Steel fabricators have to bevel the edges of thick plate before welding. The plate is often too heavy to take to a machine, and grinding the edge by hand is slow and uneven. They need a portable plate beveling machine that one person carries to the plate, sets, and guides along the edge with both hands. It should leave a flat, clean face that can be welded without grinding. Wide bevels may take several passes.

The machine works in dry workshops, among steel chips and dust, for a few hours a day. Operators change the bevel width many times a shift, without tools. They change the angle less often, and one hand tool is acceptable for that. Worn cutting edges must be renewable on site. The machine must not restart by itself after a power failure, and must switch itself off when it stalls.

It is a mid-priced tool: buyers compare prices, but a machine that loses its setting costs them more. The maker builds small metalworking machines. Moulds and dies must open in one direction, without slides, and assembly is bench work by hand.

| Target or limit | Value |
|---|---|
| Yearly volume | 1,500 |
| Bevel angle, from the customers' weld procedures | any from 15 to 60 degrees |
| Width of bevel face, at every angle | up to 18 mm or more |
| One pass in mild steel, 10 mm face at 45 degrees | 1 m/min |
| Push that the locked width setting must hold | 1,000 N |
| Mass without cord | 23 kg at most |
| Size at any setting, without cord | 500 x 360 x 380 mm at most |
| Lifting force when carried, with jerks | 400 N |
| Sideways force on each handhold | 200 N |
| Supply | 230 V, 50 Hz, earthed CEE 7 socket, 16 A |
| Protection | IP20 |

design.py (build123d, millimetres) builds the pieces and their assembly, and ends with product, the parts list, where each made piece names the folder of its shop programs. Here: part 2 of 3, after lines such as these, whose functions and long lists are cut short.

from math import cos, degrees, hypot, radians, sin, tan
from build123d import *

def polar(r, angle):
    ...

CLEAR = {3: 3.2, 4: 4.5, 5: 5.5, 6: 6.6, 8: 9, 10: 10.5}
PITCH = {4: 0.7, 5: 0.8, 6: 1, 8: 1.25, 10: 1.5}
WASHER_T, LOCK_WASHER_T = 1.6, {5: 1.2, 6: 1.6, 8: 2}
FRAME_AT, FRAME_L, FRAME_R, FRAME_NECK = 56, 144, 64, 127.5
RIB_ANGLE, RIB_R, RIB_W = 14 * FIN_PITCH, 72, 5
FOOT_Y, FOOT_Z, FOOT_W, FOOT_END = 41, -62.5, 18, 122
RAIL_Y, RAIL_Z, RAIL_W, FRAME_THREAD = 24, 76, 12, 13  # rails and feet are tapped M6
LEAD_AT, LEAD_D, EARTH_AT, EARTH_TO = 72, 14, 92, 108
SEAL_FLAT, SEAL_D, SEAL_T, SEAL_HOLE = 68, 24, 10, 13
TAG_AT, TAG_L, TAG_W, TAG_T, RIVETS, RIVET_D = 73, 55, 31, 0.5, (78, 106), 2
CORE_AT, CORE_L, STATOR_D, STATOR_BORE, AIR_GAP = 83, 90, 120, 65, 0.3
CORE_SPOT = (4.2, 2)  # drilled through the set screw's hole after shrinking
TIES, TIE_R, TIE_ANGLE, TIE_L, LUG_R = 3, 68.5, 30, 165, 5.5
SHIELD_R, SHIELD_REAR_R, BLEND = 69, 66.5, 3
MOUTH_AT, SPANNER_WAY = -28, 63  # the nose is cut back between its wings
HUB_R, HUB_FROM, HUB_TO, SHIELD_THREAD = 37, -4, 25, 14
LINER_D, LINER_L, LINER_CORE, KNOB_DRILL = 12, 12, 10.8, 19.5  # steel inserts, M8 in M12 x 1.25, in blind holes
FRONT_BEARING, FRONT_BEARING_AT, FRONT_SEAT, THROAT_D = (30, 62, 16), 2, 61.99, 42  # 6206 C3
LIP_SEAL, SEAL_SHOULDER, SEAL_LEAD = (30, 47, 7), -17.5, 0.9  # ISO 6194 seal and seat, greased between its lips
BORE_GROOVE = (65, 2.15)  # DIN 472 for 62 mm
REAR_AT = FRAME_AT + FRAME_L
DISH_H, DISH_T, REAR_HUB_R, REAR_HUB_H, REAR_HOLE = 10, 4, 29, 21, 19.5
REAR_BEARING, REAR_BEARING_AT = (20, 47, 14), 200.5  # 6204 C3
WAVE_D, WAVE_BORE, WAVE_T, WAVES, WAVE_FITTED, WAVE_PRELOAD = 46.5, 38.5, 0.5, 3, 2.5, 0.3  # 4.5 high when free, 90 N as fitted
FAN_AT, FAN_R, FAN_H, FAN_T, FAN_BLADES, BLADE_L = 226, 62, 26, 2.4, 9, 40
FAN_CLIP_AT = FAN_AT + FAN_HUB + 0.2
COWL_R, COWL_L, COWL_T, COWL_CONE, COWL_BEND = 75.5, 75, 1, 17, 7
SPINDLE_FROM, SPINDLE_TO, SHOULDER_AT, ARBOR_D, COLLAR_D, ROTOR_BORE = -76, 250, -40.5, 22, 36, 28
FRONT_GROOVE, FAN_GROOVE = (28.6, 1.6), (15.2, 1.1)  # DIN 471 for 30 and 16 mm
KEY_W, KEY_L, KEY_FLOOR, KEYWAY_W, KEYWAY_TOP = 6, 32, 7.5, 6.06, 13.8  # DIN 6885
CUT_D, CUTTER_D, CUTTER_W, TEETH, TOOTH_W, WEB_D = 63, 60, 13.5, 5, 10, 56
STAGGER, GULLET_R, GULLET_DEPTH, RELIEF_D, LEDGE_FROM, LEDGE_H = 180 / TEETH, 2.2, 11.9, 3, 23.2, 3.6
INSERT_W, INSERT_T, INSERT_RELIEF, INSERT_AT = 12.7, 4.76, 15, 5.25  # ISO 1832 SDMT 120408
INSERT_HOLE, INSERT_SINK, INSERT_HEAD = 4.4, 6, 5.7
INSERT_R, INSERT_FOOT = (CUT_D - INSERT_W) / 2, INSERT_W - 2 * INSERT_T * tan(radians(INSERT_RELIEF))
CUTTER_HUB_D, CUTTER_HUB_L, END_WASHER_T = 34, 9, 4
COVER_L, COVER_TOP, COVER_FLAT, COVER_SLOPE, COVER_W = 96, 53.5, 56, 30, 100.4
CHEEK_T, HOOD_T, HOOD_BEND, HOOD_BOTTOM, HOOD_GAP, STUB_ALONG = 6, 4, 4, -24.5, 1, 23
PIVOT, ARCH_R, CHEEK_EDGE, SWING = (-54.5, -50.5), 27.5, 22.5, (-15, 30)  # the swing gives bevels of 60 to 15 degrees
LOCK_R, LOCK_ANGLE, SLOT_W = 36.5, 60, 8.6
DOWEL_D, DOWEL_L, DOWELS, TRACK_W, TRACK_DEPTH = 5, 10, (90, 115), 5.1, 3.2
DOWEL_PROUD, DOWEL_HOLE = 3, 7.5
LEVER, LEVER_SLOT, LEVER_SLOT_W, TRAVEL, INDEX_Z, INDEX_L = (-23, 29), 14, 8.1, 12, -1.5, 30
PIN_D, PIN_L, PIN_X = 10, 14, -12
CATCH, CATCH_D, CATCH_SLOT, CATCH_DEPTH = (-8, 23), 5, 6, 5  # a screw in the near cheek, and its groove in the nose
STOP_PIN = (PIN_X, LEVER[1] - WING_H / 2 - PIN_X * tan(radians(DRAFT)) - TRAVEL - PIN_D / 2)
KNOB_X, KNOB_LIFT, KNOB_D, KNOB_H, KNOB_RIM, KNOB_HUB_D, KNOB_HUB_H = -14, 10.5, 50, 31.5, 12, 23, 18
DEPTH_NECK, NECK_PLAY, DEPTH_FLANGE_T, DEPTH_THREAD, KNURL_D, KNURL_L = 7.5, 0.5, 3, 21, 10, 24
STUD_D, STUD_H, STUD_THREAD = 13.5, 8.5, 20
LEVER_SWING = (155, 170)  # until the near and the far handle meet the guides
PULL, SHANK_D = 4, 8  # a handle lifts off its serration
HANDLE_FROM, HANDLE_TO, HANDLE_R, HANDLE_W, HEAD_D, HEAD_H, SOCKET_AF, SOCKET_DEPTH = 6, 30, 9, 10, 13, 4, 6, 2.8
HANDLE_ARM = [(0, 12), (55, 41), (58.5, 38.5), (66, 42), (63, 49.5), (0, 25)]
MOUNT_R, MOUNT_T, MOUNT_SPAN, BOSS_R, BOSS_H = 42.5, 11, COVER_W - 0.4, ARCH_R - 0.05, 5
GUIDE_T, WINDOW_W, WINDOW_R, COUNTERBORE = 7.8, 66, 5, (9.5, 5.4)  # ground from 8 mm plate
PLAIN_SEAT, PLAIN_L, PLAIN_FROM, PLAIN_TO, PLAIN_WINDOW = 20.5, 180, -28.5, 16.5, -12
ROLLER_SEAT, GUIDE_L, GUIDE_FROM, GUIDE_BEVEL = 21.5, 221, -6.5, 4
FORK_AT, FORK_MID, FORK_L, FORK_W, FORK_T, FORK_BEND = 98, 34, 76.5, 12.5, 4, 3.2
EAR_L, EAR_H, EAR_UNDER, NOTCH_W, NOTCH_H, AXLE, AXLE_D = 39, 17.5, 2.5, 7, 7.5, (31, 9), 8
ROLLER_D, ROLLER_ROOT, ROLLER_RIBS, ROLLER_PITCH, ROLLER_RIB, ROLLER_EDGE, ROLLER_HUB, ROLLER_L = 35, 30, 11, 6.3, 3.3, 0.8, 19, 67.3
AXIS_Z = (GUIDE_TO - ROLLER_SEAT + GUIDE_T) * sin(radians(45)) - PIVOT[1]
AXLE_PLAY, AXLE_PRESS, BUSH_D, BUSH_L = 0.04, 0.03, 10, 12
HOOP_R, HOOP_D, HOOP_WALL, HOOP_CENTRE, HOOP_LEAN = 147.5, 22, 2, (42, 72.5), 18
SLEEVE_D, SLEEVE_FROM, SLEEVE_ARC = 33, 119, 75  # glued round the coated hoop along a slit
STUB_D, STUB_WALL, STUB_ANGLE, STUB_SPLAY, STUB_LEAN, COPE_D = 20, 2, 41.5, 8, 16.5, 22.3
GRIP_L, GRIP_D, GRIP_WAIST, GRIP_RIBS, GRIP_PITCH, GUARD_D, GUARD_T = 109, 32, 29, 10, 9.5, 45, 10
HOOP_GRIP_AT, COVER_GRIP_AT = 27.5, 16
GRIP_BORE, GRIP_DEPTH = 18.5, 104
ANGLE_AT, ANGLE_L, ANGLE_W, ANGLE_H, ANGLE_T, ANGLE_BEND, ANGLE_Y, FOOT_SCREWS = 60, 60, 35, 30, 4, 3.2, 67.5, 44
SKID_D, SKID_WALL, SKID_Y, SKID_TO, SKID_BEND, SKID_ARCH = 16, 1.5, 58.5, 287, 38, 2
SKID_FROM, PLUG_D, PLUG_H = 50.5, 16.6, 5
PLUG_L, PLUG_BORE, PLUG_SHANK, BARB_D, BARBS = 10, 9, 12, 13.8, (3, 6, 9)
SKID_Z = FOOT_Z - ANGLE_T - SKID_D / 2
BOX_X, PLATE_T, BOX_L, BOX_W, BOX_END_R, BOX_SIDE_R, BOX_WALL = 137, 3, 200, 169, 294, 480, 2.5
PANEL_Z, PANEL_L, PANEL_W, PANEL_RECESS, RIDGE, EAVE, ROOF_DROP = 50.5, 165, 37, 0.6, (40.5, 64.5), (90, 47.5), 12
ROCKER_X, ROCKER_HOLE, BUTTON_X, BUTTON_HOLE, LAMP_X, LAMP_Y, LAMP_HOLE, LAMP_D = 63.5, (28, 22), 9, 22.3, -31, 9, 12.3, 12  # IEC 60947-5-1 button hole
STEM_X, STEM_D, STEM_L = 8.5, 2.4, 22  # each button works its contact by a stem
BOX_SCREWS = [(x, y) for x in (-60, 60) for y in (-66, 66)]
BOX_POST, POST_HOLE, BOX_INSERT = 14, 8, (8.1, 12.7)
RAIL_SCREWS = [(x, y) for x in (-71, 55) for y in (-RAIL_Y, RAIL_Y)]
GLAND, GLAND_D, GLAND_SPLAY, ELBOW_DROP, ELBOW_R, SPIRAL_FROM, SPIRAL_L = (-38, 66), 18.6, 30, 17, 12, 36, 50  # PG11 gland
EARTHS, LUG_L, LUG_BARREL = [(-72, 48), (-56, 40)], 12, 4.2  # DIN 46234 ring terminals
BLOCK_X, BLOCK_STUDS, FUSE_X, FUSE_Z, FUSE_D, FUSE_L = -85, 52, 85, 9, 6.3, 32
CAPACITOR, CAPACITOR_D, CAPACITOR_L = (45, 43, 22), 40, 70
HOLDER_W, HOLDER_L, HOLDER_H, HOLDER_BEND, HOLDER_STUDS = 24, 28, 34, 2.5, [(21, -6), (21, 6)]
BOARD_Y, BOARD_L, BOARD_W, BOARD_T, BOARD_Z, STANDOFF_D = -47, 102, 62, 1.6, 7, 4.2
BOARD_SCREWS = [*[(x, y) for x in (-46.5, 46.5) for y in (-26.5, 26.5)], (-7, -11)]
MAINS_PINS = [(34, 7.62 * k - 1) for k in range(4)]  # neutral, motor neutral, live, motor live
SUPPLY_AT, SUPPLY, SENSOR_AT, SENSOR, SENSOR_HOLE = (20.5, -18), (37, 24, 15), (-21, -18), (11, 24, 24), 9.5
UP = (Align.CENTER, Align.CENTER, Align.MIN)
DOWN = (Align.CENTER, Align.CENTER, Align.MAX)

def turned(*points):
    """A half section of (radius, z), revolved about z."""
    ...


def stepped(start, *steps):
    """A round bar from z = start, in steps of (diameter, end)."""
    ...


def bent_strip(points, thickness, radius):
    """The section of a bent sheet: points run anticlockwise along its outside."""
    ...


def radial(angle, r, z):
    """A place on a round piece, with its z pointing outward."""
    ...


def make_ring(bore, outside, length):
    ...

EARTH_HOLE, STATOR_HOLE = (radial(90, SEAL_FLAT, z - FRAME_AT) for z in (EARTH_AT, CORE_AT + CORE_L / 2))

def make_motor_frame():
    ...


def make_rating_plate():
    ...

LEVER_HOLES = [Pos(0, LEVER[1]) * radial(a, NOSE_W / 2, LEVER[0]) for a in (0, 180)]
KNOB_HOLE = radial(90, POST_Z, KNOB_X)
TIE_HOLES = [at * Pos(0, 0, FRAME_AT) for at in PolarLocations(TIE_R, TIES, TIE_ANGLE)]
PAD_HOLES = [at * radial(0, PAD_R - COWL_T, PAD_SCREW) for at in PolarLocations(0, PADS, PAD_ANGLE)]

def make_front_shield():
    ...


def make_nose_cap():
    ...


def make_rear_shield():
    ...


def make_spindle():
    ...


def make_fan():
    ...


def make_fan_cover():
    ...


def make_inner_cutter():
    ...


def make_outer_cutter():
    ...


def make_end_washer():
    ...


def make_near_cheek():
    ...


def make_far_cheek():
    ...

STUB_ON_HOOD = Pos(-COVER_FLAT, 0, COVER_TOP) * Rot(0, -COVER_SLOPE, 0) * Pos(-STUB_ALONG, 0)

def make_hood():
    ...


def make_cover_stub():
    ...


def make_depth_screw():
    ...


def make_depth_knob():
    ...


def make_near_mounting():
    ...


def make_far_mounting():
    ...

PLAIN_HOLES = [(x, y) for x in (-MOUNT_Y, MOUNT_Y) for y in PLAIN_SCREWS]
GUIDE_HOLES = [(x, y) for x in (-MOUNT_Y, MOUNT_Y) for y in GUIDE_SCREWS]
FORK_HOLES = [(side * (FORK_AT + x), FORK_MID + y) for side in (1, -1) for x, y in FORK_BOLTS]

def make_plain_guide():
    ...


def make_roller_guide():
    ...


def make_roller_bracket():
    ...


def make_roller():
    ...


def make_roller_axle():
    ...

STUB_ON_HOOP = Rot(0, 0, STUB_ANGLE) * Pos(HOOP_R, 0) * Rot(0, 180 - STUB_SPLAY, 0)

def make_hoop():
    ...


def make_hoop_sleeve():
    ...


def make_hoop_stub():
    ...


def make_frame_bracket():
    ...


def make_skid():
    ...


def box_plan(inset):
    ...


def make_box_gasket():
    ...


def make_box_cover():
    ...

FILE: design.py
FIXINGS = [(x, y * BLOCK_STUDS / 2) for x in (BLOCK_X, FUSE_X) for y in (-1, 1)] + [(CAPACITOR[0] + x, CAPACITOR[1] + y) for x, y in HOLDER_STUDS]
STANDOFFS = [(x, BOARD_Y + y) for x, y in BOARD_SCREWS]


def plate_outline():
    with BuildSketch() as s:
        add(box_plan(0))
        for d, places in ((CLEAR[6], BOX_SCREWS + RAIL_SCREWS), (LEAD_D + 1, [(LEAD_AT - BOX_X, 0)]), (GLAND_D + 0.4, [GLAND])):
            with Locations(*places):
                Circle(d / 2, mode=Mode.SUBTRACT)
        with Locations(((EARTH_AT + EARTH_TO) / 2 - BOX_X, 0)):
            SlotCenterToCenter(EARTH_TO - EARTH_AT, LEAD_D + 1, mode=Mode.SUBTRACT)
    return s.sketch


def make_bottom_plate():
    with BuildPart() as p:
        extrude(plate_outline(), -PLATE_T)
        with Locations(*FIXINGS, *EARTHS):
            Hole(2)
        with Locations(*STANDOFFS):
            Hole(STANDOFF_D / 2)
    return p.part


def make_lead_seal():
    with BuildPart() as p:
        with BuildSketch():
            with Locations(((EARTH_TO - LEAD_AT) / 2, 0)):
                SlotCenterToCenter(EARTH_TO - LEAD_AT, SEAL_D)
            Circle(SEAL_HOLE / 2, mode=Mode.SUBTRACT)
            with Locations(((EARTH_AT + EARTH_TO) / 2 - LEAD_AT, 0)):
                SlotCenterToCenter(EARTH_TO - EARTH_AT, SEAL_HOLE, mode=Mode.SUBTRACT)
        extrude(amount=SEAL_T)
    return p.part


def make_capacitor_bracket():
    with BuildPart() as p:
        with BuildSketch(Plane.XZ):
            add(bent_strip([(0, HOLDER_H), (0, 0), (HOLDER_L, 0)], PLATE_T, HOLDER_BEND))
        extrude(amount=HOLDER_W / 2, both=True)
        with Locations(*HOLDER_STUDS):
            Hole(CLEAR[4] / 2)
        with Locations(radial(0, 0, CAPACITOR[2])):
            Hole(CLEAR[8] / 2)
    return p.part


def make_control_board():
    with BuildPart() as p:
        Box(BOARD_L, BOARD_W, BOARD_T, align=UP)
        with Locations(*BOARD_SCREWS):
            Hole(CLEAR[3] / 2)
    return p.part


# Bought parts
def make_screw(d, length, head, high, socket=0):
    with BuildPart() as p:
        add(stepped(-length, (d, 0), (head, high)))
        fillet(p.edges().sort_by(Axis.Z)[-1], 0.1 * d if high == d else 0.7 * high)
        if socket:
            with BuildSketch(Plane.XY.offset(high)):
                RegularPolygon(socket / 2, 6, major_radius=False)
            extrude(amount=-0.55 * high, mode=Mode.SUBTRACT)
    return p.part


def make_set_screw():
    with BuildPart() as p:
        add(stepped(-10, (3.5, -7.5), (5, 0)))
        with BuildSketch():
            RegularPolygon(1.25, 6, major_radius=False)
        extrude(amount=-3, mode=Mode.SUBTRACT)
    return p.part


def make_pan_screw(d, length, head, high):
    with BuildPart() as p:
        add(make_screw(d, length, head, high))
        with Locations((0, 0, high)), PolarLocations(0, 2, 0, 180):
            Box(d, d / 4, high / 2, align=DOWN, mode=Mode.SUBTRACT)
    return p.part


def make_nut(d, flats, high, sides=6):
    with BuildPart() as p:
        with BuildSketch():
            RegularPolygon(flats / 2, sides, major_radius=False)
            Circle(d / 2, mode=Mode.SUBTRACT)
        extrude(amount=high)
    return p.part


def make_clip(bore, outside, thickness, gap):
    with BuildPart() as p:
        add(make_ring(bore, outside, thickness))
        Box(outside, gap, 2 * thickness, align=(Align.MIN, Align.CENTER, Align.CENTER), mode=Mode.SUBTRACT)
    return p.part


def make_inner_ring(bore, outside, width):
    """With its row of balls as one round bead."""
    with BuildPart() as p:
        add(make_ring(bore, (2 * bore + outside) / 3, width))
        with Locations((0, 0, width / 2)):
            Torus((bore + outside) / 4, (outside - bore) / 7)
    return p.part


def make_outer_ring(bore, outside, width):
    with BuildPart() as p:
        add(make_ring((2 * bore + outside) / 3 + 0.4, outside, width))
        with Locations((0, 0, width / 2)):
            Torus((bore + outside) / 4, (outside - bore) / 7 + 0.05, mode=Mode.SUBTRACT)
    return p.part


def make_preload_washer():
    rise = (WAVE_FITTED + WAVE_PRELOAD - WAVE_T) / 2
    rims = [Spline([(*polar(d / 2, a), rise * (1 - cos(radians(WAVES * a)))) for a in range(0, 360, 10)], periodic=True) for d in (WAVE_BORE, WAVE_D)]
    with BuildPart() as p:
        add(Solid.extrude(Face.make_surface_from_curves(*rims), (0, 0, WAVE_T)))
    return p.part


def make_stator():
    with BuildPart() as p:
        with Locations((0, 0, -22)):
            add(make_ring(STATOR_BORE + 7, STATOR_D - 18, CORE_L + 44))  # winding heads
        fillet(p.edges().filter_by(GeomType.CIRCLE), 6)
        add(make_ring(STATOR_BORE, STATOR_D, CORE_L))
        with Locations(radial(90, STATOR_D / 2 - 9, -11)):
            Box(8, 16, 6)  # thermostat, laced into the winding
        with Locations(radial(90, STATOR_D / 2, CORE_L / 2)):
            Hole(CORE_SPOT[0] / 2, CORE_SPOT[1])
    return p.part


def make_rotor():
    with BuildPart() as p:
        with Locations((0, 0, -9)):
            add(make_ring(COLLAR_D + 6, STATOR_BORE - 3, CORE_L + 18))  # end rings of the cage
        add(make_ring(ROTOR_BORE, STATOR_BORE - 2 * AIR_GAP, CORE_L))
    return p.part


def make_key():
    with BuildPart() as p:
        with BuildSketch(Plane.YZ):
            SlotOverall(KEY_L, KEY_W, rotation=90)
        extrude(amount=KEY_W)
    return p.part


def make_insert():
    with BuildPart() as p:
        with BuildSketch():
            RectangleRounded(INSERT_W, INSERT_W, 0.8)
        with BuildSketch(Plane.XY.offset(-INSERT_T)):
            RectangleRounded(INSERT_FOOT, INSERT_FOOT, 0.4)
        loft()
        with Locations((0, 0, -0.2)):
            CounterSinkHole(INSERT_HOLE / 2, INSERT_SINK / 2, counter_sink_angle=60)
    return p.part


def make_insert_screw():
    cone = [(d / 2, -0.2 - (INSERT_SINK - d) / 2 * tan(radians(60))) for d in (4, INSERT_HEAD)]
    with BuildPart() as p:
        add(turned((0, -11.3), (2, -11.3), *cone, (INSERT_HEAD / 2, -0.3), (0, -0.3)))
        with BuildSketch():
            RegularPolygon(1.6, 6)  # T15 drive
        extrude(amount=-2, mode=Mode.SUBTRACT)
    return p.part

def make_lever_stud():
    with BuildPart() as p:
        add(stepped(-STUD_THREAD, (8, 0), (STUD_D, STUD_H), (SHANK_D, HANDLE_TO - HEAD_H), (HEAD_D, HANDLE_TO)))
        chamfer([p.edges().sort_by(Axis.Z)[k] for k in (0, -1)], 0.5)
        with BuildSketch(Plane.XY.offset(HANDLE_TO)):
            RegularPolygon(SOCKET_AF / 2, 6, major_radius=False)
        extrude(amount=-SOCKET_DEPTH, mode=Mode.SUBTRACT)
    return p.part

def make_lever_handle():
    with BuildPart() as p:
        with BuildSketch(Plane.YZ) as arm:
            Polygon(*HANDLE_ARM, align=None)
            fillet(arm.vertices(), 2)
        extrude(amount=HANDLE_W / 2, both=True, taper=2)
        fillet(p.edges().group_by(Axis.X)[0] + p.edges().group_by(Axis.X)[-1], 1.6)
        with BuildSketch(Plane.XZ) as hub:
            Polygon((0, HANDLE_FROM), (HANDLE_R - 0.5, HANDLE_FROM), (HANDLE_R + 0.3, HANDLE_FROM + 1), (HANDLE_R - 0.3, HANDLE_TO - 3),
                    (HEAD_D / 2, HANDLE_TO + 3), (0, HANDLE_TO + 3), align=None)
            fillet(hub.vertices().sort_by(Axis.Y)[3], 8)
        revolve(axis=Axis.Z)
        fillet(p.edges(Select.NEW), BLEND)
        add(turned((0, HANDLE_TO - 1), (9, HANDLE_TO - 1), (20, HANDLE_TO + 4), (0, HANDLE_TO + 4)), mode=Mode.SUBTRACT)
        add(stepped(0, (STUD_D + 0.3, STUD_H), (SHANK_D + 0.3, HANDLE_TO - HEAD_H - PULL), (HEAD_D + 0.3, HANDLE_TO)), mode=Mode.SUBTRACT)
    return p.part


def make_grip():
    first = GRIP_L - GRIP_RIBS * GRIP_PITCH
    with BuildPart() as p:
        with BuildSketch(Plane.XZ) as s:
            with BuildLine():
                FilletPolyline((0, 0), (GUARD_D / 2, 0), (GUARD_D / 2, GUARD_T), (GRIP_D / 2, GUARD_T), radius=4.5)
                edge = Line((GRIP_D / 2, GUARD_T), (GRIP_WAIST / 2, first))
                for _ in range(GRIP_RIBS):
                    edge = SagittaArc(edge @ 1, edge @ 1 + (0, GRIP_PITCH), (GRIP_WAIST - GRIP_D) / 2)
                Polyline(edge @ 1, (0, GRIP_L), (0, 0))
            make_face()
            fillet(s.vertices().sort_by_distance((GRIP_D, GRIP_L))[0], 3)
        revolve(axis=Axis.Z)
        Hole(GRIP_BORE / 2, GRIP_DEPTH)
    return p.part


def make_skid_plug():
    barbs = [point for z in BARBS[::-1] for point in ((PLUG_SHANK / 2, -z - 1), (BARB_D / 2, -z - 0.3), (BARB_D / 2, -z), (PLUG_SHANK / 2, -z))]
    with BuildPart() as p:
        add(turned((0, PLUG_H / 2), (PLUG_BORE / 2 - 0.3, PLUG_H / 2), (PLUG_BORE / 2, -PLUG_L), *barbs,
                   (PLUG_SHANK / 2, 0), (PLUG_D / 2, 0.05), (PLUG_D / 2, PLUG_H - 0.2), (0, PLUG_H)))
        fillet(p.edges().filter_by(GeomType.CIRCLE).sort_by(Axis.Z)[-2:], 3)
    return p.part


def make_rocker_switch():
    with BuildPart() as p:
        Box(31, 25.5, 2, align=UP)
        Box(ROCKER_HOLE[0] - 0.2, ROCKER_HOLE[1] - 0.2, 18, align=DOWN)
        with Locations((0, 0, -BOX_WALL)):
            Box(ROCKER_HOLE[0] + 1, 8, 1.5, align=DOWN)  # snap wings
        with Locations((0, 0, -18)), GridLocations(11, 11, 2, 2):
            Box(0.8, 6.3, 8, align=DOWN)  # 6.3 mm tabs
        with Locations((0, 0, -6)):
            Box(25, 20, 10, align=UP, mode=Mode.SUBTRACT)
    return p.part


def make_rocker():
    with BuildPart() as p:
        with BuildSketch(Plane.XZ):
            Polygon((-12, 2.3), (-11.5, -3), (11.5, -3), (12, 2), (10, 7), (0, 4), align=None)
        extrude(amount=9.9, both=True)
    return p.part


def button_cap():
    with BuildSketch() as s:
        with Locations((13, 0)):
            Circle(12)
        with Locations((-6, 0)):
            Circle(13, mode=Mode.SUBTRACT)
        fillet(s.vertices().filter_by(lambda v: v.X < 13), 2)
    return s.sketch


def make_twin_button():
    with BuildPart() as p:
        with BuildSketch() as bezel:
            with GridLocations(26, 0, 2, 1):
                Circle(14.5)
            fillet(bezel.vertices().filter_by(lambda v: abs(v.X) < 0.1), 80)
        extrude(amount=8)
        chamfer(p.edges().group_by(Axis.Z)[-1], 1.8)
        with BuildSketch(Plane.XY.offset(1)), PolarLocations(0, 2):
            add(button_cap())
        extrude(amount=8, mode=Mode.SUBTRACT)
        add(stepped(-16, (22, -14), (21, -12), (22, 0)))
        with PolarLocations(STEM_X, 2):
            Hole(STEM_D / 2 + 0.1)
    return p.part


def make_contact_block():
    with BuildPart() as p:
        with Locations((0, 0, -12)):
            Box(36, 30, 30, align=DOWN)
        add(stepped(-16, (22.2, -14), (21.2, -12)), mode=Mode.SUBTRACT)
        with PolarLocations(STEM_X, 2):
            Hole(STEM_D / 2 + 0.1, STEM_L - 1)
    return p.part


def make_button(high):
    with BuildPart() as p:
        extrude(button_cap(), high)
        with Locations((15, 0, high + 39.2)):
            Sphere(40, mode=Mode.SUBTRACT)
        with Locations((STEM_X, 0)):
            Cylinder(STEM_D / 2, STEM_L, align=DOWN)
    return p.part


def make_lamp():
    r = LAMP_D / 2
    return turned((0, -22), (r, -22), (r, 0), (8, 0), (7, 3.5), (0, 3.5))


def make_capacitor():
    with BuildPart() as p:
        add(stepped(-10, (8, 0), (CAPACITOR_D, CAPACITOR_L)))
        with Locations((0, 0, CAPACITOR_L)), GridLocations(0, 12, 1, 2):
            Box(6.3, 0.8, 8, align=UP)
    return p.part


def block_foot():
    with BuildPart() as p:
        Box(14, BLOCK_STUDS + 9, 3, align=UP)
        with GridLocations(0, BLOCK_STUDS, 1, 2):
            Hole(CLEAR[4] / 2)
    return p.part


def make_terminal_block():
    with BuildPart() as p:
        add(block_foot())
        Box(14, 38, 14, align=UP)
    return p.part


def make_fuse_holder():
    with BuildPart() as p:
        add(block_foot())
        with GridLocations(0, FUSE_L - 3, 1, 2):
            Box(7.5, 9, FUSE_Z + 2, align=UP)  # clips with their terminals
        with Locations((0, 0, FUSE_Z)):
            Cylinder(FUSE_D / 2, FUSE_L + 0.4, rotation=(90, 0, 0), mode=Mode.SUBTRACT)
    return p.part


def make_lead_bush():
    return turned((5, -20), (LEAD_D / 2 - 0.1, -20), (LEAD_D / 2 - 0.1, 0), (9, 0), (9, 1.5), (5, 1.5))


def make_gland():
    """An elbow that hangs under z = 0 and leads out along x, through its clamping nut and bend guard."""
    with BuildPart() as p:
        with BuildLine(Plane.XZ) as path:
            FilletPolyline((0, 9), (0, -ELBOW_DROP), (SPIRAL_FROM, -ELBOW_DROP), radius=ELBOW_R)
        with BuildSketch(Plane.XY.offset(9)):
            Circle(GLAND_D / 2)
            Circle(5.5, mode=Mode.SUBTRACT)
        sweep(path=path.wire())
        add(make_nut(12, 22, -4))
        with Locations(radial(0, SPIRAL_FROM, -ELBOW_DROP)):
            add(turned((4.25, -18), (10.5, -18), (10.5, 0), (7.5, 3), (5.75, SPIRAL_L), (4.25, SPIRAL_L)))
    return p.part


def make_earth_lug():
    with BuildPart() as p:
        Cylinder(4, 0.8, align=UP)
        Box(LUG_L, 3, 0.8, align=(Align.MIN, Align.CENTER, Align.MIN))
        with Locations(radial(0, LUG_L, LUG_BARREL / 2 + 0.1)):
            Cylinder(LUG_BARREL / 2, 5, align=DOWN)
        Hole(2.15)
    return p.part


def make_current_transformer():
    with BuildPart() as p:
        Box(*SENSOR, align=UP)
        fillet(p.edges().filter_by(Axis.X).group_by(Axis.Z)[-1], 11)
        with Locations(radial(0, 0, SENSOR[2] / 2)):
            Hole(SENSOR_HOLE / 2)
    return p.part


def make_plug():
    with BuildPart() as p:  # CEE 7/7
        add(turned((0, 0), (6, 0), (8, 22), (18.5, 32), (18.5, 50), (0, 50)))
        with Locations((0, 0, 50)), GridLocations(19, 0, 2, 1):
            Cylinder(2.4, 19, align=UP)
    return p.part


if __name__ == "__main__":
    FLIP = Rot(0, 180, 0)
    MID = Pos(0, 0, AXIS_Z)
    MOTOR = MID * Plane.YZ.location  # z along the spindle
    SIDE = MID * Plane.XZ.location  # z toward the near cheek
    VEE = SIDE * Pos(PIVOT) * Rot(0, 0, 45)
    PLAIN = VEE * Plane.ZX.offset(PLAIN_SEAT - GUIDE_T).location
    GUIDE = VEE * Plane((ROLLER_SEAT - GUIDE_T, 0, 0), (0, 0, 1), (1, 0, 0)).location
    HOOP = MOTOR * Pos(0, HOOP_CENTRE[1], HOOP_CENTRE[0]) * Rot(-HOOP_LEAN, 0, 0)
    HOOP_STUB = HOOP * STUB_ON_HOOP * Rot(-STUB_LEAN, 0, 0)
    COVER_STUB = MID * STUB_ON_HOOD
    KNOB = MID * Pos(KNOB_X, 0, COVER_TOP) * Rot(0, 0, -19)
    BOX = MID * Pos(BOX_X, 0, RAIL_Z + PLATE_T)
    PANEL = BOX * Pos(0, 0, PANEL_Z)
    BOARD = BOX * Pos(0, BOARD_Y, BOARD_Z)
    CAN = BOX * Pos(CAPACITOR) * Rot(0, -90, 0)
    CORD = BOX * Pos(*GLAND, -PLATE_T) * Rot(0, 0, GLAND_SPLAY)
    PLUG = Pos(225, 138, 18.5) * Plane.YZ.location
    CUTTERS = MOTOR * Pos(0, 0, SHOULDER_AT - CUTTER_W)
    CUTTER_END = CUTTERS * FLIP * Pos(0, 0, CUTTER_W + CUTTER_HUB_L)
    POCKETS = [CUTTERS * at * Pos(0, 0, z) * Rot(-90, 0, 0) for z, stagger in ((INSERT_AT, STAGGER), (-INSERT_AT, 0)) for at in PolarLocations(INSERT_R, TEETH, stagger)]
    LEVERS = [SIDE * Pos(LEVER) * Rot(0, a, 0) * Pos(0, 0, COVER_W / 2 + CHEEK_T) for a in (0, 180)]
    LOCKS = [SIDE * Pos(PIVOT) * Pos(polar(LOCK_R, LOCK_ANGLE)) * Rot(0, a, 0) * Pos(0, 0, COVER_W / 2 + CHEEK_T) for a in (0, 180)]
    WASHERS = Pos(0, 0, WASHER_T + LOCK_WASHER_T[8])
    FORKS = [GUIDE * Pos(0, FORK_MID, GUIDE_T) * Rot(0, 0, a) * Pos(FORK_AT, 0) for a in (0, 180)]
    AXLES = [f * Pos(AXLE[0], 0, AXLE[1]) * Rot(a, 0, 0) for f, a in zip(FORKS, (90, -90))]
    ANGLES = [MID * Pos(ANGLE_AT + ANGLE_L / 2, 0, FOOT_Z - ANGLE_T) * Rot(0, 0, a) * Pos(0, -ANGLE_Y) for a in (0, 180)]
    FEET = [a * Pos(x * FOOT_SCREWS / 2, ANGLE_Y - FOOT_Y) * FLIP for a in ANGLES for x in (-1, 1)]
    TIE_SEATS = [MOTOR * Pos(0, 0, FRAME_L + DISH_H) * at for at in TIE_HOLES]
    PLATE_SEATS = [BOX * Pos(at) for at in RAIL_SCREWS] + [BOX * Pos(*at, -PLATE_T) * FLIP for at in BOX_SCREWS]
    EARTH_SEATS = [*[BOX * Pos(at) * Rot(0, 0, a) for at, a in zip(EARTHS, (0, -90))], MID * Pos(EARTH_AT, 0, SEAL_FLAT)]

    insert, insert_screw, grip = make_insert(), make_insert_screw(), make_grip()
    stud, handle, earth_lug = make_lever_stud(), make_lever_handle(), make_earth_lug()
    roller_bracket, roller, axle = make_roller_bracket(), make_roller(), make_roller_axle()
    frame_bracket, skid_plug, lamp = make_frame_bracket(), make_skid_plug(), make_lamp()
    dowel, lock_nut = stepped(0, (DOWEL_D + 0.012, DOWEL_L)), make_nut(4, 7, 5)
    small_washer, large_washer = make_ring(5.1, 9.2, LOCK_WASHER_T[5]), make_ring(6.1, 11.8, LOCK_WASHER_T[6])

    assembly = Compound(children=[
        MOTOR * make_front_shield(),  # Front shield-1
        *[MOTOR * at * make_ring(8, LINER_D, -LINER_L) for at in (*LEVER_HOLES, KNOB_HOLE)],  # Steel insert
        MOTOR * Pos(0, 0, MOUTH_AT) * make_nose_cap(),  # Nose cap-1
        MOTOR * Pos(0, 0, FRAME_AT) * make_motor_frame(),  # Motor frame-1
        MOTOR * Pos(0, 0, REAR_AT) * make_rear_shield(),  # Rear shield-1
        *[at * small_washer for at in TIE_SEATS],  # Tie lock washer
        *[at * Pos(0, 0, LOCK_WASHER_T[5]) * make_screw(5, TIE_L, 8.5, 5, 4) for at in TIE_SEATS],  # Tie bolt
        MOTOR * Pos(0, 0, CORE_AT) * make_stator(),  # Stator-1
        MOTOR * Pos(0, 0, FRAME_AT) * STATOR_HOLE * make_set_screw(),  # Set screw, thread lock-1
        MOTOR * Pos(0, 0, CORE_AT) * make_rotor(),  # Rotor-1
        MOTOR * make_spindle(),  # Spindle-1
        MOTOR * Pos(0, 0, FRONT_BEARING_AT) * make_inner_ring(*FRONT_BEARING),  # Front bearing inner ring-1
        MOTOR * Pos(0, 0, FRONT_BEARING_AT) * make_outer_ring(*FRONT_BEARING),  # Front bearing outer ring-1
        MOTOR * Pos(0, 0, FRONT_BEARING_AT + FRONT_BEARING[2]) * make_clip(55, BORE_GROOVE[0], 2, 14),  # Bore circlip-1
        MOTOR * Pos(0, 0, FRONT_BEARING_AT) * FLIP * make_clip(FRONT_GROOVE[0], 35.6, 1.5, 4),  # Spindle circlip-1
        MOTOR * Pos(0, 0, SEAL_SHOULDER) * make_ring(LIP_SEAL[0] - 0.04, LIP_SEAL[1] + 0.25, -LIP_SEAL[2]),  # Shaft seal-1
        MOTOR * Pos(0, 0, REAR_BEARING_AT) * make_inner_ring(*REAR_BEARING),  # Rear bearing inner ring-1
        MOTOR * Pos(0, 0, REAR_BEARING_AT) * make_outer_ring(*REAR_BEARING),  # Rear bearing outer ring-1
        MOTOR * Pos(0, 0, REAR_BEARING_AT + REAR_BEARING[2]) * make_preload_washer(),  # Preload washer-1
        MOTOR * Pos(0, 0, FAN_AT) * make_fan(),  # Fan-1
        MOTOR * Pos(0, 0, FAN_CLIP_AT) * make_clip(FAN_GROOVE[0], 19.6, 1, 3),  # Fan circlip-1
        MOTOR * Pos(0, 0, REAR_AT) * make_fan_cover(),  # Fan cover-1
        *[MOTOR * Pos(0, 0, REAR_AT) * at * Pos(0, 0, COWL_T) * make_pan_screw(4, 8, 8, 3.1) for at in PAD_HOLES],  # Fan cover screw, thread lock
        MOTOR * radial(RIB_ANGLE, RIB_R, TAG_AT) * Rot(0, 0, 180) * make_rating_plate(),  # Rating plate-1
        *[MOTOR * radial(RIB_ANGLE, RIB_R + TAG_T, z) * make_screw(RIVET_D + 0.15, 5, 3.7, 1.3) for z in RIVETS],  # Drive rivet
        MOTOR * Pos(KEY_FLOOR, 0, SPINDLE_FROM + KEY_L / 2) * make_key(),  # Key-1
        CUTTERS * make_inner_cutter(),  # Inner cutter-1
        CUTTERS * make_outer_cutter(),  # Outer cutter-1
        *[at * insert for at in POCKETS],  # Carbide insert
        *[at * insert_screw for at in POCKETS],  # Insert screw
        CUTTER_END * make_end_washer(),  # End washer-1
        CUTTER_END * Pos(0, 0, END_WASHER_T) * make_screw(10, 25, 16, 10, 8),  # End screw, thread lock-1
        MID * make_hood(),  # Hood-1
        SIDE * Pos(0, 0, COVER_W / 2) * make_near_cheek(),  # Near cheek-1
        SIDE * Pos(0, 0, -COVER_W / 2) * make_far_cheek(),  # Far cheek-1
        SIDE * Pos(*STOP_PIN, -COVER_W / 2 - CHEEK_T) * stepped(0, (PIN_D + 0.2, PIN_L)),  # Stop pin-1
        SIDE * Pos(*CATCH, COVER_W / 2 + CHEEK_T) * small_washer,  # Catch lock washer-1
        SIDE * Pos(*CATCH, COVER_W / 2 + CHEEK_T + LOCK_WASHER_T[5]) * make_screw(CATCH_D, 10, 8.5, 5, 4),  # Catch screw-1
        COVER_STUB * make_cover_stub(),  # Cover stub-1
        COVER_STUB * Pos(0, 0, COVER_GRIP_AT) * grip,  # Grip-1
        KNOB * make_depth_screw(),  # Depth screw-1

        KNOB * Pos(0, 0, KNOB_LIFT) * make_depth_knob(),  # Depth knob-1
        *[at * make_ring(8.4, 16, WASHER_T) for at in LEVERS + LOCKS],  # Clamp washer
        *[at * Pos(0, 0, WASHER_T) * make_ring(8.1, 14.8, LOCK_WASHER_T[8]) for at in LEVERS + LOCKS],  # Clamp lock washer
        *[at * WASHERS * stud for at in LEVERS],  # Lever stud
        *[at * WASHERS * handle for at in LEVERS],  # Lever handle
        *[at * WASHERS * make_screw(8, 20, 13, 8, 6) for at in LOCKS],  # Angle screw

        VEE * Pos(0, 0, MOUNT_SPAN / 2 - MOUNT_T) * make_near_mounting(),  # Near mounting-1
        VEE * Pos(0, 0, MOUNT_T - MOUNT_SPAN / 2) * make_far_mounting(),  # Far mounting-1
        *[VEE * Pos(polar(LOCK_R, angle - 45)) * Rot(0, a, 0) * Pos(0, 0, MOUNT_SPAN / 2 + DOWEL_PROUD - DOWEL_L) * dowel for a in (0, 180) for angle in DOWELS],  # Guide pin
        PLAIN * make_plain_guide(),  # Plain guide-1
        GUIDE * make_roller_guide(),  # Roller guide-1
        *[on * Pos(*at, COUNTERBORE[1]) * FLIP * make_screw(5, 10, 8.5, 5, 4) for on, holes in ((PLAIN, PLAIN_HOLES), (GUIDE, GUIDE_HOLES)) for at in holes],  # Guide screw, thread lock
        *[at * roller_bracket for at in FORKS],  # Roller bracket
        *[GUIDE * Pos(*at, COUNTERBORE[1]) * FLIP * make_screw(5, 16, 8.5, 5, 4) for at in FORK_HOLES],  # Bracket screw
        *[GUIDE * Pos(*at, GUIDE_T + FORK_T) * small_washer for at in FORK_HOLES],  # Bracket lock washer
        *[GUIDE * Pos(*at, GUIDE_T + FORK_T + LOCK_WASHER_T[5]) * make_nut(5, 8, 4.7) for at in FORK_HOLES],  # Bracket nut
        *[at * axle for at in AXLES],  # Roller axle
        *[at * roller for at in AXLES],  # Roller
        *[at * Rot(a, 0, 0) * Pos(0, 0, ROLLER_L / 2 - BUSH_L) * make_ring(AXLE_D + 0.02, BUSH_D + 0.05, BUSH_L) for at in AXLES for a in (0, 180)],  # Roller bush
        *[at * frame_bracket for at in ANGLES],  # Frame bracket
        HOOP * make_hoop(),  # Hoop-1
        HOOP * Rot(0, 0, SLEEVE_FROM) * make_hoop_sleeve(),  # Hoop sleeve-1
        HOOP_STUB * make_hoop_stub(),  # Hoop stub-1
        HOOP_STUB * Pos(0, 0, HOOP_GRIP_AT) * grip,  # Grip-2
        MID * make_skid(),  # Skid-1
        *[MID * Pos(SKID_FROM, y, SKID_Z) * Rot(0, -90, 0) * skid_plug for y in (-SKID_Y, SKID_Y)],  # Skid plug
        *[at * make_ring(6.4, 12, WASHER_T) for at in FEET],  # Foot washer
        *[at * Pos(0, 0, WASHER_T) * make_screw(6, 16, 10, 6, 5) for at in FEET],  # Foot screw, thread lock
        BOX * Pos(LEAD_AT - BOX_X, 0) * make_lead_bush(),  # Lead bush-1
        MID * Pos(LEAD_AT, 0, SEAL_FLAT) * make_lead_seal(),  # Lead seal-1
        BOX * make_bottom_plate(),  # Bottom plate-1
        *[at * large_washer for at in PLATE_SEATS],  # Plate lock washer
        *[at * Pos(0, 0, LOCK_WASHER_T[6]) * make_screw(6, 16, 10.5, 3.3, 4) for at in PLATE_SEATS],  # Plate screw
        BOX * make_box_gasket(),  # Box gasket-1
        BOX * make_box_cover(),  # Box cover-1
        *[BOX * Pos(at) * make_ring(6, *BOX_INSERT) for at in BOX_SCREWS],  # Thread insert
        *[BOX * Pos(*at, -PLATE_T) * stepped(0, (4, 12)) for at in FIXINGS + EARTHS],  # Clinch stud
        *[BOX * Pos(*at, -PLATE_T) * make_ring(3, STANDOFF_D, PLATE_T + BOARD_Z) for at in STANDOFFS],  # Standoff
        BOARD * make_control_board(),  # Control board-1
        BOARD * Pos(*SUPPLY_AT, BOARD_T) * Box(*SUPPLY, align=UP),  # Power supply-1
        BOARD * Pos(*SENSOR_AT, BOARD_T) * make_current_transformer(),  # Current transformer-1
        *[BOARD * Pos(*at, BOARD_T) * make_pan_screw(3, 6, 5.6, 2.4) for at in BOARD_SCREWS],  # Board screw, thread lock
        BOX * Pos(CAPACITOR[:2]) * make_capacitor_bracket(),  # Capacitor bracket-1
        CAN * make_capacitor(),  # Capacitor-1
        CAN * FLIP * Pos(0, 0, PLATE_T) * make_ring(8.4, 15, 0.8),  # Capacitor lock washer-1
        CAN * FLIP * Pos(0, 0, PLATE_T + 0.8) * make_nut(8, 13, 4),  # Capacitor nut-1
        BOX * Pos(BLOCK_X, 0) * make_terminal_block(),  # Terminal block-1
        BOX * Pos(FUSE_X, 0) * make_fuse_holder(),  # Fuse holder-1
        BOX * Pos(FUSE_X, 0, FUSE_Z) * Rot(90, 0, 0) * Cylinder(FUSE_D / 2, FUSE_L),  # Mains fuse-1
        *[BOX * Pos(*at, PLATE_T) * lock_nut for at in FIXINGS],  # Fixing nut
        *[at * make_ring(4.3, 8, 0.5) for at in EARTH_SEATS],  # Earth lock washer
        *[at * Pos(0, 0, 0.5) * earth_lug for at in EARTH_SEATS],  # Earth lug
        *[at * Pos(0, 0, 1.3) * lock_nut for at in EARTH_SEATS[:2]],  # Earth nut
        EARTH_SEATS[2] * Pos(0, 0, 1.3) * make_pan_screw(4, 8, 8, 3.1),  # Earth screw-1
        CORD * make_gland(),  # Cord gland-1
        BOX * Pos(GLAND) * make_nut(GLAND_D, 24, 5),  # Gland nut-1
        PLUG * make_plug(),  # Mains plug-1
        PANEL * Pos(ROCKER_X, 0) * make_rocker_switch(),  # Power switch-1
        PANEL * Pos(ROCKER_X, 0) * make_rocker(),  # Power rocker-1
        PANEL * Pos(BUTTON_X, 0) * make_twin_button(),  # Start stop switch-1
        PANEL * Pos(BUTTON_X, 0, 4) * make_button(4),  # Start button-1
        PANEL * Pos(BUTTON_X, 0, 4) * Rot(0, 0, 180) * make_button(12),  # Stop button-1
        PANEL * Pos(BUTTON_X, 0, -BOX_WALL) * FLIP * make_ring(22, 28, 6),  # Ring nut-1
        PANEL * Pos(BUTTON_X, 0) * make_contact_block(),  # Contact block-1
        PANEL * Pos(LAMP_X, LAMP_Y) * lamp,  # Motor lamp-1
        PANEL * Pos(LAMP_X, -LAMP_Y) * lamp,  # Overload lamp-1
        *[PANEL * Pos(LAMP_X, y, -BOX_WALL) * FLIP * make_nut(LAMP_D, 15, 3) for y in (LAMP_Y, -LAMP_Y)],  # Lamp nut
    ])

    def made(material, finish, *names, **more):
        return {name: {"folder": name.split(",")[0].lower().replace(" ", "_"), "material": material, "finish": finish, **more} for name in names}

    def bought(what, material, finish, *names, **more):
        return {name: {"bought": what, "material": material, "finish": finish, **more} for name in names}

    def thread(male, d, start, end, at=Location(), pitch=None):
        return {"male": male, "d": d, "pitch": pitch or PITCH[d], "from": (at * Pos(0, 0, start)).position, "to": (at * Pos(0, 0, end)).position}

    def each(name, last, first=1):
        return [f"{name}-{k}" for k in range(first, last + 1)]

    def way(place, sign=1):
        return sign * Plane(place).z_dir

    def put(copies, side, travel=40):
        return {"put": [copies] if isinstance(copies, str) else copies, "from": side, "travel": travel}

    def joint(name, kind, on, at, **more):
        return {"name": name, "type": kind, "on": on, "moves": name, "at": at.position, "axis": way(at), **more}

    def lead(colour, d, *route, of="plastic"):
        """A wire through points of the control box, each with its direction."""
        return {"d": d, "finish": f"{colour} {of}", "through": [["frame", (BOX * Pos(point)).position, along] for point, along in route]}

    def fits(*rounds, faces=()):
        """Rounds about z as (diameter, z, grade); faces as (point, plus or minus)."""
        return {"general": "ISO 2768-mK", "features": [*[{"at": [d / 2, 0, z], "size": grade} for d, z, grade in rounds], *[{"at": at, "place": band} for at, band in faces]]}

    def pin(at, high=0):
        return Vector(at[0], BOARD_Y + at[1], BOARD_Z + BOARD_T + high)

    REAR, FRONT, FAR, NEAR, ABOVE, BELOW = (1, 0, 0), (-1, 0, 0), (0, 1, 0), (0, -1, 0), (0, 0, 1), (0, 0, -1)
    ENDS = ((1, "near"), (2, "far"))
    TABS, POLES = PANEL_Z - 26, [pin(at, 14) for at in MAINS_PINS]
    WAYS = (-13.5, -4.5, 4.5, 13.5)  # terminals U1, Z1, Z2, U2
    LUG_Z, CORD_WAY = LUG_BARREL / 2 + 0.6, Vector(*polar(1, GLAND_SPLAY))

    product = {
        "name": "Portable plate beveling machine",
        "yearly": 1500,
        "pieces": {
            **made("aluminium A356", "#c9ccd0 paint", "Front shield",
                   threads=[thread(False, LINER_D, 0, -SHIELD_THREAD, at, PITCH[8]) for at in (*LEVER_HOLES, KNOB_HOLE)]),
            **made("aluminium A356", "aluminium", "Rear shield"),
            **made("aluminium 6061-T6", "aluminium", "Nose cap"),
            **made("aluminium 6063-T6", "aluminium", "Motor frame"),
            **made("aluminium 5052-H32", "aluminium", "Rating plate"),
            **made("alloy steel 42CrMo4", "steel", "Spindle"),
            **made("wear steel 450 HB", "blackened steel", "Inner cutter", "Outer cutter"),
            **made("steel C45", "blackened steel", "End washer", "Near mounting", "Far mounting"),
            **made("steel C45", "steel", "Roller"),
            **made("wear steel 450 HB", "blackened steel", "Plain guide", "Roller guide"),
            **made("case-hardening steel 16MnCr5", "blackened steel", "Roller axle"),
            **made("structural steel S355", "zinc steel", "Hood", "Near cheek", "Far cheek", "Cover stub", "Roller bracket"),
            **made("mild steel S235", "zinc steel", "Bottom plate", "Capacitor bracket"),
            **made("mild steel S235", "#c9ccd0 paint", "Skid"),
            **made("structural steel S355", "#c9ccd0 paint", "Frame bracket", "Hoop", "Hoop stub"),
            **made("steel DC01", "#c9ccd0 paint", "Fan cover"),
            **made("alloy steel 42CrMo4", "zinc steel", "Depth screw", threads=[thread(True, 8, 0, -DEPTH_THREAD, Pos(0, 0, -HOOD_T - DEPTH_FLANGE_T))]),
            **made("bakelite", "black plastic", "Depth knob"),
            **made("ABS V0", "#dcdee0 plastic", "Box cover"),
            **made("PP", "black plastic", "Fan"),
            **made("rubber NBR", "black rubber", "Lead seal"),
            **made("rubber NBR foam", "black rubber", "Box gasket"),
            **made("foam", "black rubber", "Hoop sleeve"),
            **made("FR4", "green plastic", "Control board"),
            **{name: {"bought": what} for name, what in {
                "Fan cover screw, thread lock": "ISO7045 M4x8", "End screw, thread lock": "ISO4762 M10x25",
                "Clamp washer": "ISO7089 M8", "Angle screw": "ISO4762 M8x20", "Guide screw, thread lock": "ISO4762 M5x10",
                "Catch screw": "ISO4762 M5x10", "Bracket screw": "ISO4762 M5x16", "Bracket nut": "ISO4032 M5", "Foot washer": "ISO7089 M6", "Foot screw, thread lock": "ISO4762 M6x16",
                "Plate screw": "ISO7380 M6x16", "Standoff": "STANDOFF M3x10", "Board screw, thread lock": "ISO7045 M3x6",
                "Capacitor nut": "ISO4035 M8", "Clinch stud": "STUD M4x12", "Fixing nut": "ISO10511 M4", "Earth nut": "ISO10511 M4",
                "Earth screw": "ISO7045 M4x8"}.items()},
            **bought("wound stator 120 x 90 of a built-in capacitor motor, 230 V 1600 W, 2 poles, with a thermostat in the winding that opens at 130 C", "steel", "copper", "Stator", grams=6100),
            **bought("die-cast cage rotor 64.4 x 90", "steel", "steel", "Rotor", grams=1750),
            **bought("ball bearing 6206-2RS C3 30 x 62 x 16", "bearing steel 100Cr6", "steel", "Front bearing inner ring", "Front bearing outer ring", grams=100),
            **bought("ball bearing 6204-2RS C3 20 x 47 x 14", "bearing steel 100Cr6", "steel", "Rear bearing inner ring", "Rear bearing outer ring", grams=53),
            **bought("motor through bolt M5 x 165, class 8.8", "steel", "zinc steel", "Tie bolt", threads=[thread(True, 5, 22 - TIE_L, -TIE_L)]),
            **bought("circlip DIN 472 62 x 2", "spring steel", "blackened steel", "Bore circlip", flexible=True),
            **bought("circlip DIN 471 30 x 1.5", "spring steel", "blackened steel", "Spindle circlip", flexible=True),
            **bought("circlip DIN 471 16 x 1", "spring steel", "blackened steel", "Fan circlip", flexible=True),
            **bought("wave spring washer for ball bearings 46.5 x 38.5 x 0.5, 3 waves, 4.5 high when free", "spring steel", "blackened steel", "Preload washer", flexible=True),
            **bought("radial lip seal with dust lip 30 x 47 x 7 FKM", "rubber FKM", "black rubber", "Shaft seal"),
            **bought("parallel key DIN 6885 A 6 x 6 x 32", "steel C45", "steel", "Key"),
            **bought("milling insert SDMT 120408, hole 4.4", "carbide", "brass", "Carbide insert"),  # coated with titanium nitride
            **bought("insert screw M4 x 11, head 5.7, T15P", "steel", "blackened steel", "Insert screw", threads=[thread(True, 4, -3.5, -11.3)]),
            **bought("grooved drive rivet ISO 8746 2 x 5", "steel", "zinc steel", "Drive rivet"),
            **bought("grooved pin ISO 8740 10 x 14", "steel", "zinc steel", "Stop pin"),
            **bought("hardened dowel pin ISO 8734 5 m6 x 10", "steel", "steel", "Guide pin"),
            **bought("dog point set screw ISO 4028 M5 x 10", "steel", "blackened steel", "Set screw, thread lock", threads=[thread(True, 5, 0, -7.5)]),
            **bought("key-locking steel thread insert M8, outside M12 x 1.25, 12 long", "steel", "zinc steel", "Steel insert",
                     threads=[thread(False, 8, 0, -LINER_L), thread(True, LINER_D, 0, -LINER_L, pitch=PITCH[8])]),
            **bought("knurled heat-set insert M6 x 12.7, for an 8 mm hole", "brass", "brass", "Thread insert", threads=[thread(False, 6, 0, BOX_INSERT[1])]),
            **bought("adjustable clamping lever, size 63, stud M8 x 20", "steel", "zinc steel", "Lever stud", threads=[thread(True, 8, 0, -STUD_THREAD)]),
            **bought("adjustable clamping lever, size 63, stud M8 x 20", "zinc", "black paint", "Lever handle"),
            **bought("ribbed handle grip with guard, for 20 mm tube", "rubber NBR", "black rubber", "Grip"),
            **bought("ribbed tube plug for 16 x 1.5 tube", "rubber NBR", "black rubber", "Skid plug"),
            **bought("spring lock washer DIN 127 M8", "spring steel", "zinc steel", "Clamp lock washer"),
            **bought("spring lock washer DIN 127 M6", "spring steel", "zinc steel", "Plate lock washer"),
            **bought("spring lock washer DIN 127 M5", "spring steel", "zinc steel", "Bracket lock washer", "Tie lock washer", "Catch lock washer"),
            **bought("toothed lock washer DIN 6798 M8", "spring steel", "zinc steel", "Capacitor lock washer"),
            **bought("toothed lock washer DIN 6798 M4", "spring steel", "zinc steel", "Earth lock washer"),
            **bought("PTFE-lined wrapped bush ISO 3547 8 x 10 x 12", "phosphor bronze", "brass", "Roller bush"),
            **bought("insulating cable bush with collar, 10 x 20 for a 14 mm hole", "PA6", "black plastic", "Lead bush"),
            **bought("board-mounted power supply module, 230 V AC to 12 V DC, 3 W", "PBT-GF30 V0", "black plastic", "Power supply", grams=24),
            **bought("board-mounted current transformer 1:1000, 10 A into 100 ohm, 60 A at most", "PBT-GF30 V0", "black plastic", "Current transformer", grams=16),
            **bought("crimp ring terminal DIN 46234 M4, to 2.5 mm2", "copper", "zinc steel", "Earth lug"),
            **bought("run capacitor 30 uF 450 V with M8 stud", "PP", "white plastic", "Capacitor", grams=110, threads=[thread(True, 8, 0, -10)]),
            **bought("terminal block, 4 ways, 450 V 16 A", "bakelite", "black plastic", "Terminal block", grams=25),
            **bought("fuse holder for 6.3 x 32 cartridges, 250 V 20 A", "PBT-GF30 V0", "black plastic", "Fuse holder"),
            **bought("ceramic cartridge fuse 6.3 x 32, T 12.5 A 250 V", "ceramic", "white plastic", "Mains fuse", grams=3),
            **bought("elbow cable gland PG11 with cord anchorage and spiral bend guard", "PA6", "black plastic", "Cord gland", threads=[thread(True, GLAND_D, 0, 9, pitch=1.41)]),
            **bought("gland lock nut PG11", "PA6", "black plastic", "Gland nut", threads=[thread(False, GLAND_D, 0, 5, pitch=1.41)]),
            **bought("earthed mains plug CEE 7/7 250 V 16 A", "PVC", "black plastic", "Mains plug"),
            **bought("two-pole snap-in rocker switch 250 V 16 A, sealed to IP65 in front", "PA6", "black plastic", "Power switch", "Power rocker"),
            **bought("twin push button switch 22 mm, 1 NO + 1 NC, sealed to IP65 in front", "PA6", "dark grey plastic", "Start stop switch", threads=[thread(True, 22, 0, -12, pitch=1)]),
            **bought("twin push button switch 22 mm, 1 NO + 1 NC, sealed to IP65 in front", "PA6", "#1f9a46 plastic", "Start button"),
            **bought("twin push button switch 22 mm, 1 NO + 1 NC, sealed to IP65 in front", "PA6", "#c0281e plastic", "Stop button"),
            **bought("snap-on contact block of the push button switch, 1 NO + 1 NC, 250 V 3 A", "PA6", "dark grey plastic", "Contact block", grams=30),
            **bought("ring nut M22 x 1", "PA6", "black plastic", "Ring nut", threads=[thread(False, 22, 0, 6, pitch=1)]),
            **bought("LED indicator lamp M12 x 1, yellow, 12 V 0.2 W, sealed to IP65 in front", "PC", "#f2c200 plastic", "Motor lamp", threads=[thread(True, LAMP_D, 0, -15, pitch=1)]),
            **bought("LED indicator lamp M12 x 1, red, 12 V 0.2 W, sealed to IP65 in front", "PC", "#c0281e plastic", "Overload lamp", threads=[thread(True, LAMP_D, 0, -15, pitch=1)]),
            **bought("nut M12 x 1 of the indicator lamp", "PA6", "black plastic", "Lamp nut", threads=[thread(False, LAMP_D, 0, 3, pitch=1)]),
        },
        "bodies": {
            "frame": ["Front shield-1"],
            "spindle": ["Spindle-1", "Rotor-1", "Front bearing inner ring-1", "Rear bearing inner ring-1", "Spindle circlip-1", "Fan-1", "Fan circlip-1", "Key-1",
                        "Inner cutter-1", "Outer cutter-1", *each("Carbide insert", 10), *each("Insert screw", 10), "End washer-1", "End screw, thread lock-1"],
            "knob": ["Depth screw-1", "Depth knob-1"],
            "depth": ["Hood-1", "Near cheek-1", "Far cheek-1", "Stop pin-1", "Cover stub-1", "Grip-1", "Catch lock washer-1", "Catch screw-1"],
            "angle": ["Near mounting-1", "Far mounting-1", "Plain guide-1", "Roller guide-1", *each("Guide screw, thread lock", 8), *each("Roller bracket", 2),
                      *each("Bracket screw", 4), *each("Bracket lock washer", 4), *each("Bracket nut", 4), *each("Roller axle", 2), *each("Guide pin", 4),
                      *each("Clamp washer", 4, 3), *each("Clamp lock washer", 4, 3)],
            **{f"{end} lever": [f"Lever stud-{k}"] for k, end in ENDS},
            **{f"{end} handle": [f"Lever handle-{k}"] for k, end in ENDS},
            **{f"{end} angle lock": [f"Angle screw-{k}"] for k, end in ENDS},
            **{f"{end} roller": [f"Roller-{k}", *each("Roller bush", 2 * k, 2 * k - 1)] for k, end in ENDS},
            "power": ["Power rocker-1"], "start": ["Start button-1"], "stop": ["Stop button-1"],
        },

        "joins": [
            ["Stator-1", "Motor frame-1", "press"],  # shrunk into the heated frame
            ["Rotor-1", "Spindle-1", "press"], ["Fan-1", "Spindle-1", "press"], ["Shaft seal-1", "Front shield-1", "press"], ["Nose cap-1", "Front shield-1", "press"],
            ["Front bearing inner ring-1", "Spindle-1", "press"], ["Rear bearing inner ring-1", "Spindle-1", "press"],
            ["Front bearing outer ring-1", "Front shield-1", "press"], ["Stop pin-1", "Far cheek-1", "press"], ["Lead bush-1", "Lead seal-1", "press"],
            ["Bore circlip-1", "Front shield-1", "snap"], ["Spindle circlip-1", "Spindle-1", "snap"], ["Fan circlip-1", "Spindle-1", "snap"],
            *[[rivet, "Motor frame-1", "press"] for rivet in each("Drive rivet", 2)],
            *[[f"Roller bush-{k}", f"Roller-{(k + 1) // 2}", "press"] for k in range(1, 5)],
            *[[f"Roller axle-{k}", f"Roller bracket-{k}", "press"] for k, _ in ENDS],
            *[[copy, f"{end.title()} mounting-1", "press"] for k, end in ENDS for copy in each("Guide pin", 2 * k, 2 * k - 1)],
            *[[piece, "Hood-1", "weld"] for piece in ("Near cheek-1", "Far cheek-1", "Cover stub-1")],  # MAG welds
            *[[piece, bracket, "weld"] for piece in ("Hoop-1", "Skid-1") for bracket in each("Frame bracket", 2)], ["Hoop stub-1", "Hoop-1", "weld"],
            ["Grip-1", "Cover stub-1", "press"], ["Grip-2", "Hoop stub-1", "press"], ["Hoop sleeve-1", "Hoop-1", "glue"],
            *[[plug, "Skid-1", "press"] for plug in each("Skid plug", 2)],
            ["Depth knob-1", "Depth screw-1", "overmould"], *[[copy, "Control board-1", "solder"] for copy in ("Power supply-1", "Current transformer-1")],
            *[[copy, "Box cover-1", "press"] for copy in each("Thread insert", 4)],  # knurled and melted in
            *[[copy, "Bottom plate-1", "press"] for copy in each("Standoff", 5) + each("Clinch stud", 8)],  # their heads clinch into the plate
            ["Mains fuse-1", "Fuse holder-1", "snap"], ["Contact block-1", "Start stop switch-1", "snap"],
            ["Power switch-1", "Box cover-1", "snap"], ["Box gasket-1", "Bottom plate-1", "glue"],
        ],

        "joints": [
            joint("spindle", "hinge", "frame", MOTOR),
            *[joint(f"{end} lever", "screw", "frame", LEVERS[k - 1], pitch=PITCH[8], range=[0, LEVER_SWING[k - 1]],
                    holds_by=[f"Lever stud-{k}", f"Clamp lock washer-{k}"]) for k, end in ENDS],  # stroke by stroke a stud comes right out
            *[joint(f"{end} handle", "turn-slide", f"{end} lever", LEVERS[k - 1], range={"slide": [0, PULL], "turn": [-LEVER_SWING[2 - k], LEVER_SWING[k - 1]]},
                    after={f"{end} handle.slide": PULL}, holds_by=[f"Lever handle-{k}", f"Lever stud-{k}"]) for k, end in ENDS],
            joint("knob", "screw", "frame", KNOB, pitch=PITCH[8], range=[0, 360 * TRAVEL / PITCH[8]], after={"near lever": 60, "far lever": 60}),
            joint("depth", "slide", "frame", KNOB, range=[0, TRAVEL], after={"near lever": 60, "far lever": 60}, holds_by=["Clamp washer-1", "Near cheek-1"]),
            joint("angle", "hinge", "depth", VEE * FLIP, range=SWING, after={"near angle lock": 90, "far angle lock": 90}, holds_by=["Clamp washer-3", "Near cheek-1"]),
            *[joint(f"{end} angle lock", "screw", "angle", LOCKS[k - 1], pitch=PITCH[8], range=[0, 3060], comes_out=True,
                    holds_by=[f"Angle screw-{k}", f"Clamp lock washer-{k + 2}"]) for k, end in ENDS],
            *[joint(f"{end} roller", "hinge", "angle", AXLES[k - 1]) for k, end in ENDS],
            joint("power", "hinge", "frame", PANEL * Pos(ROCKER_X, 0) * Rot(-90, 0, 0), range=[0, 14]),  # from on to off
            *[joint(name, "slide", "frame", PANEL * Pos(BUTTON_X, 0) * FLIP, range=[0, 3]) for name in ("start", "stop")],
        ],
        "stops": [
            {"joint": "depth", "at": 0, "between": ["Near cheek-1", "Lever stud-1"]},
            {"joint": "depth", "at": TRAVEL, "between": ["Stop pin-1", "Front shield-1"]},
            *[{"joint": "angle", "at": end, "between": ["Angle screw-1", "Near cheek-1"]} for end in SWING],
            *[{"joint": f"{end} handle.slide", "at": at, "between": [f"Lever handle-{k}", f"Lever stud-{k}"]} for k, end in ENDS for at in (0, PULL)],
        ],
        "couples": [{"follows": "depth", "drive": "knob", "ratio": PITCH[8] / 360, "between": ["Hood-1", "Depth screw-1"]}],
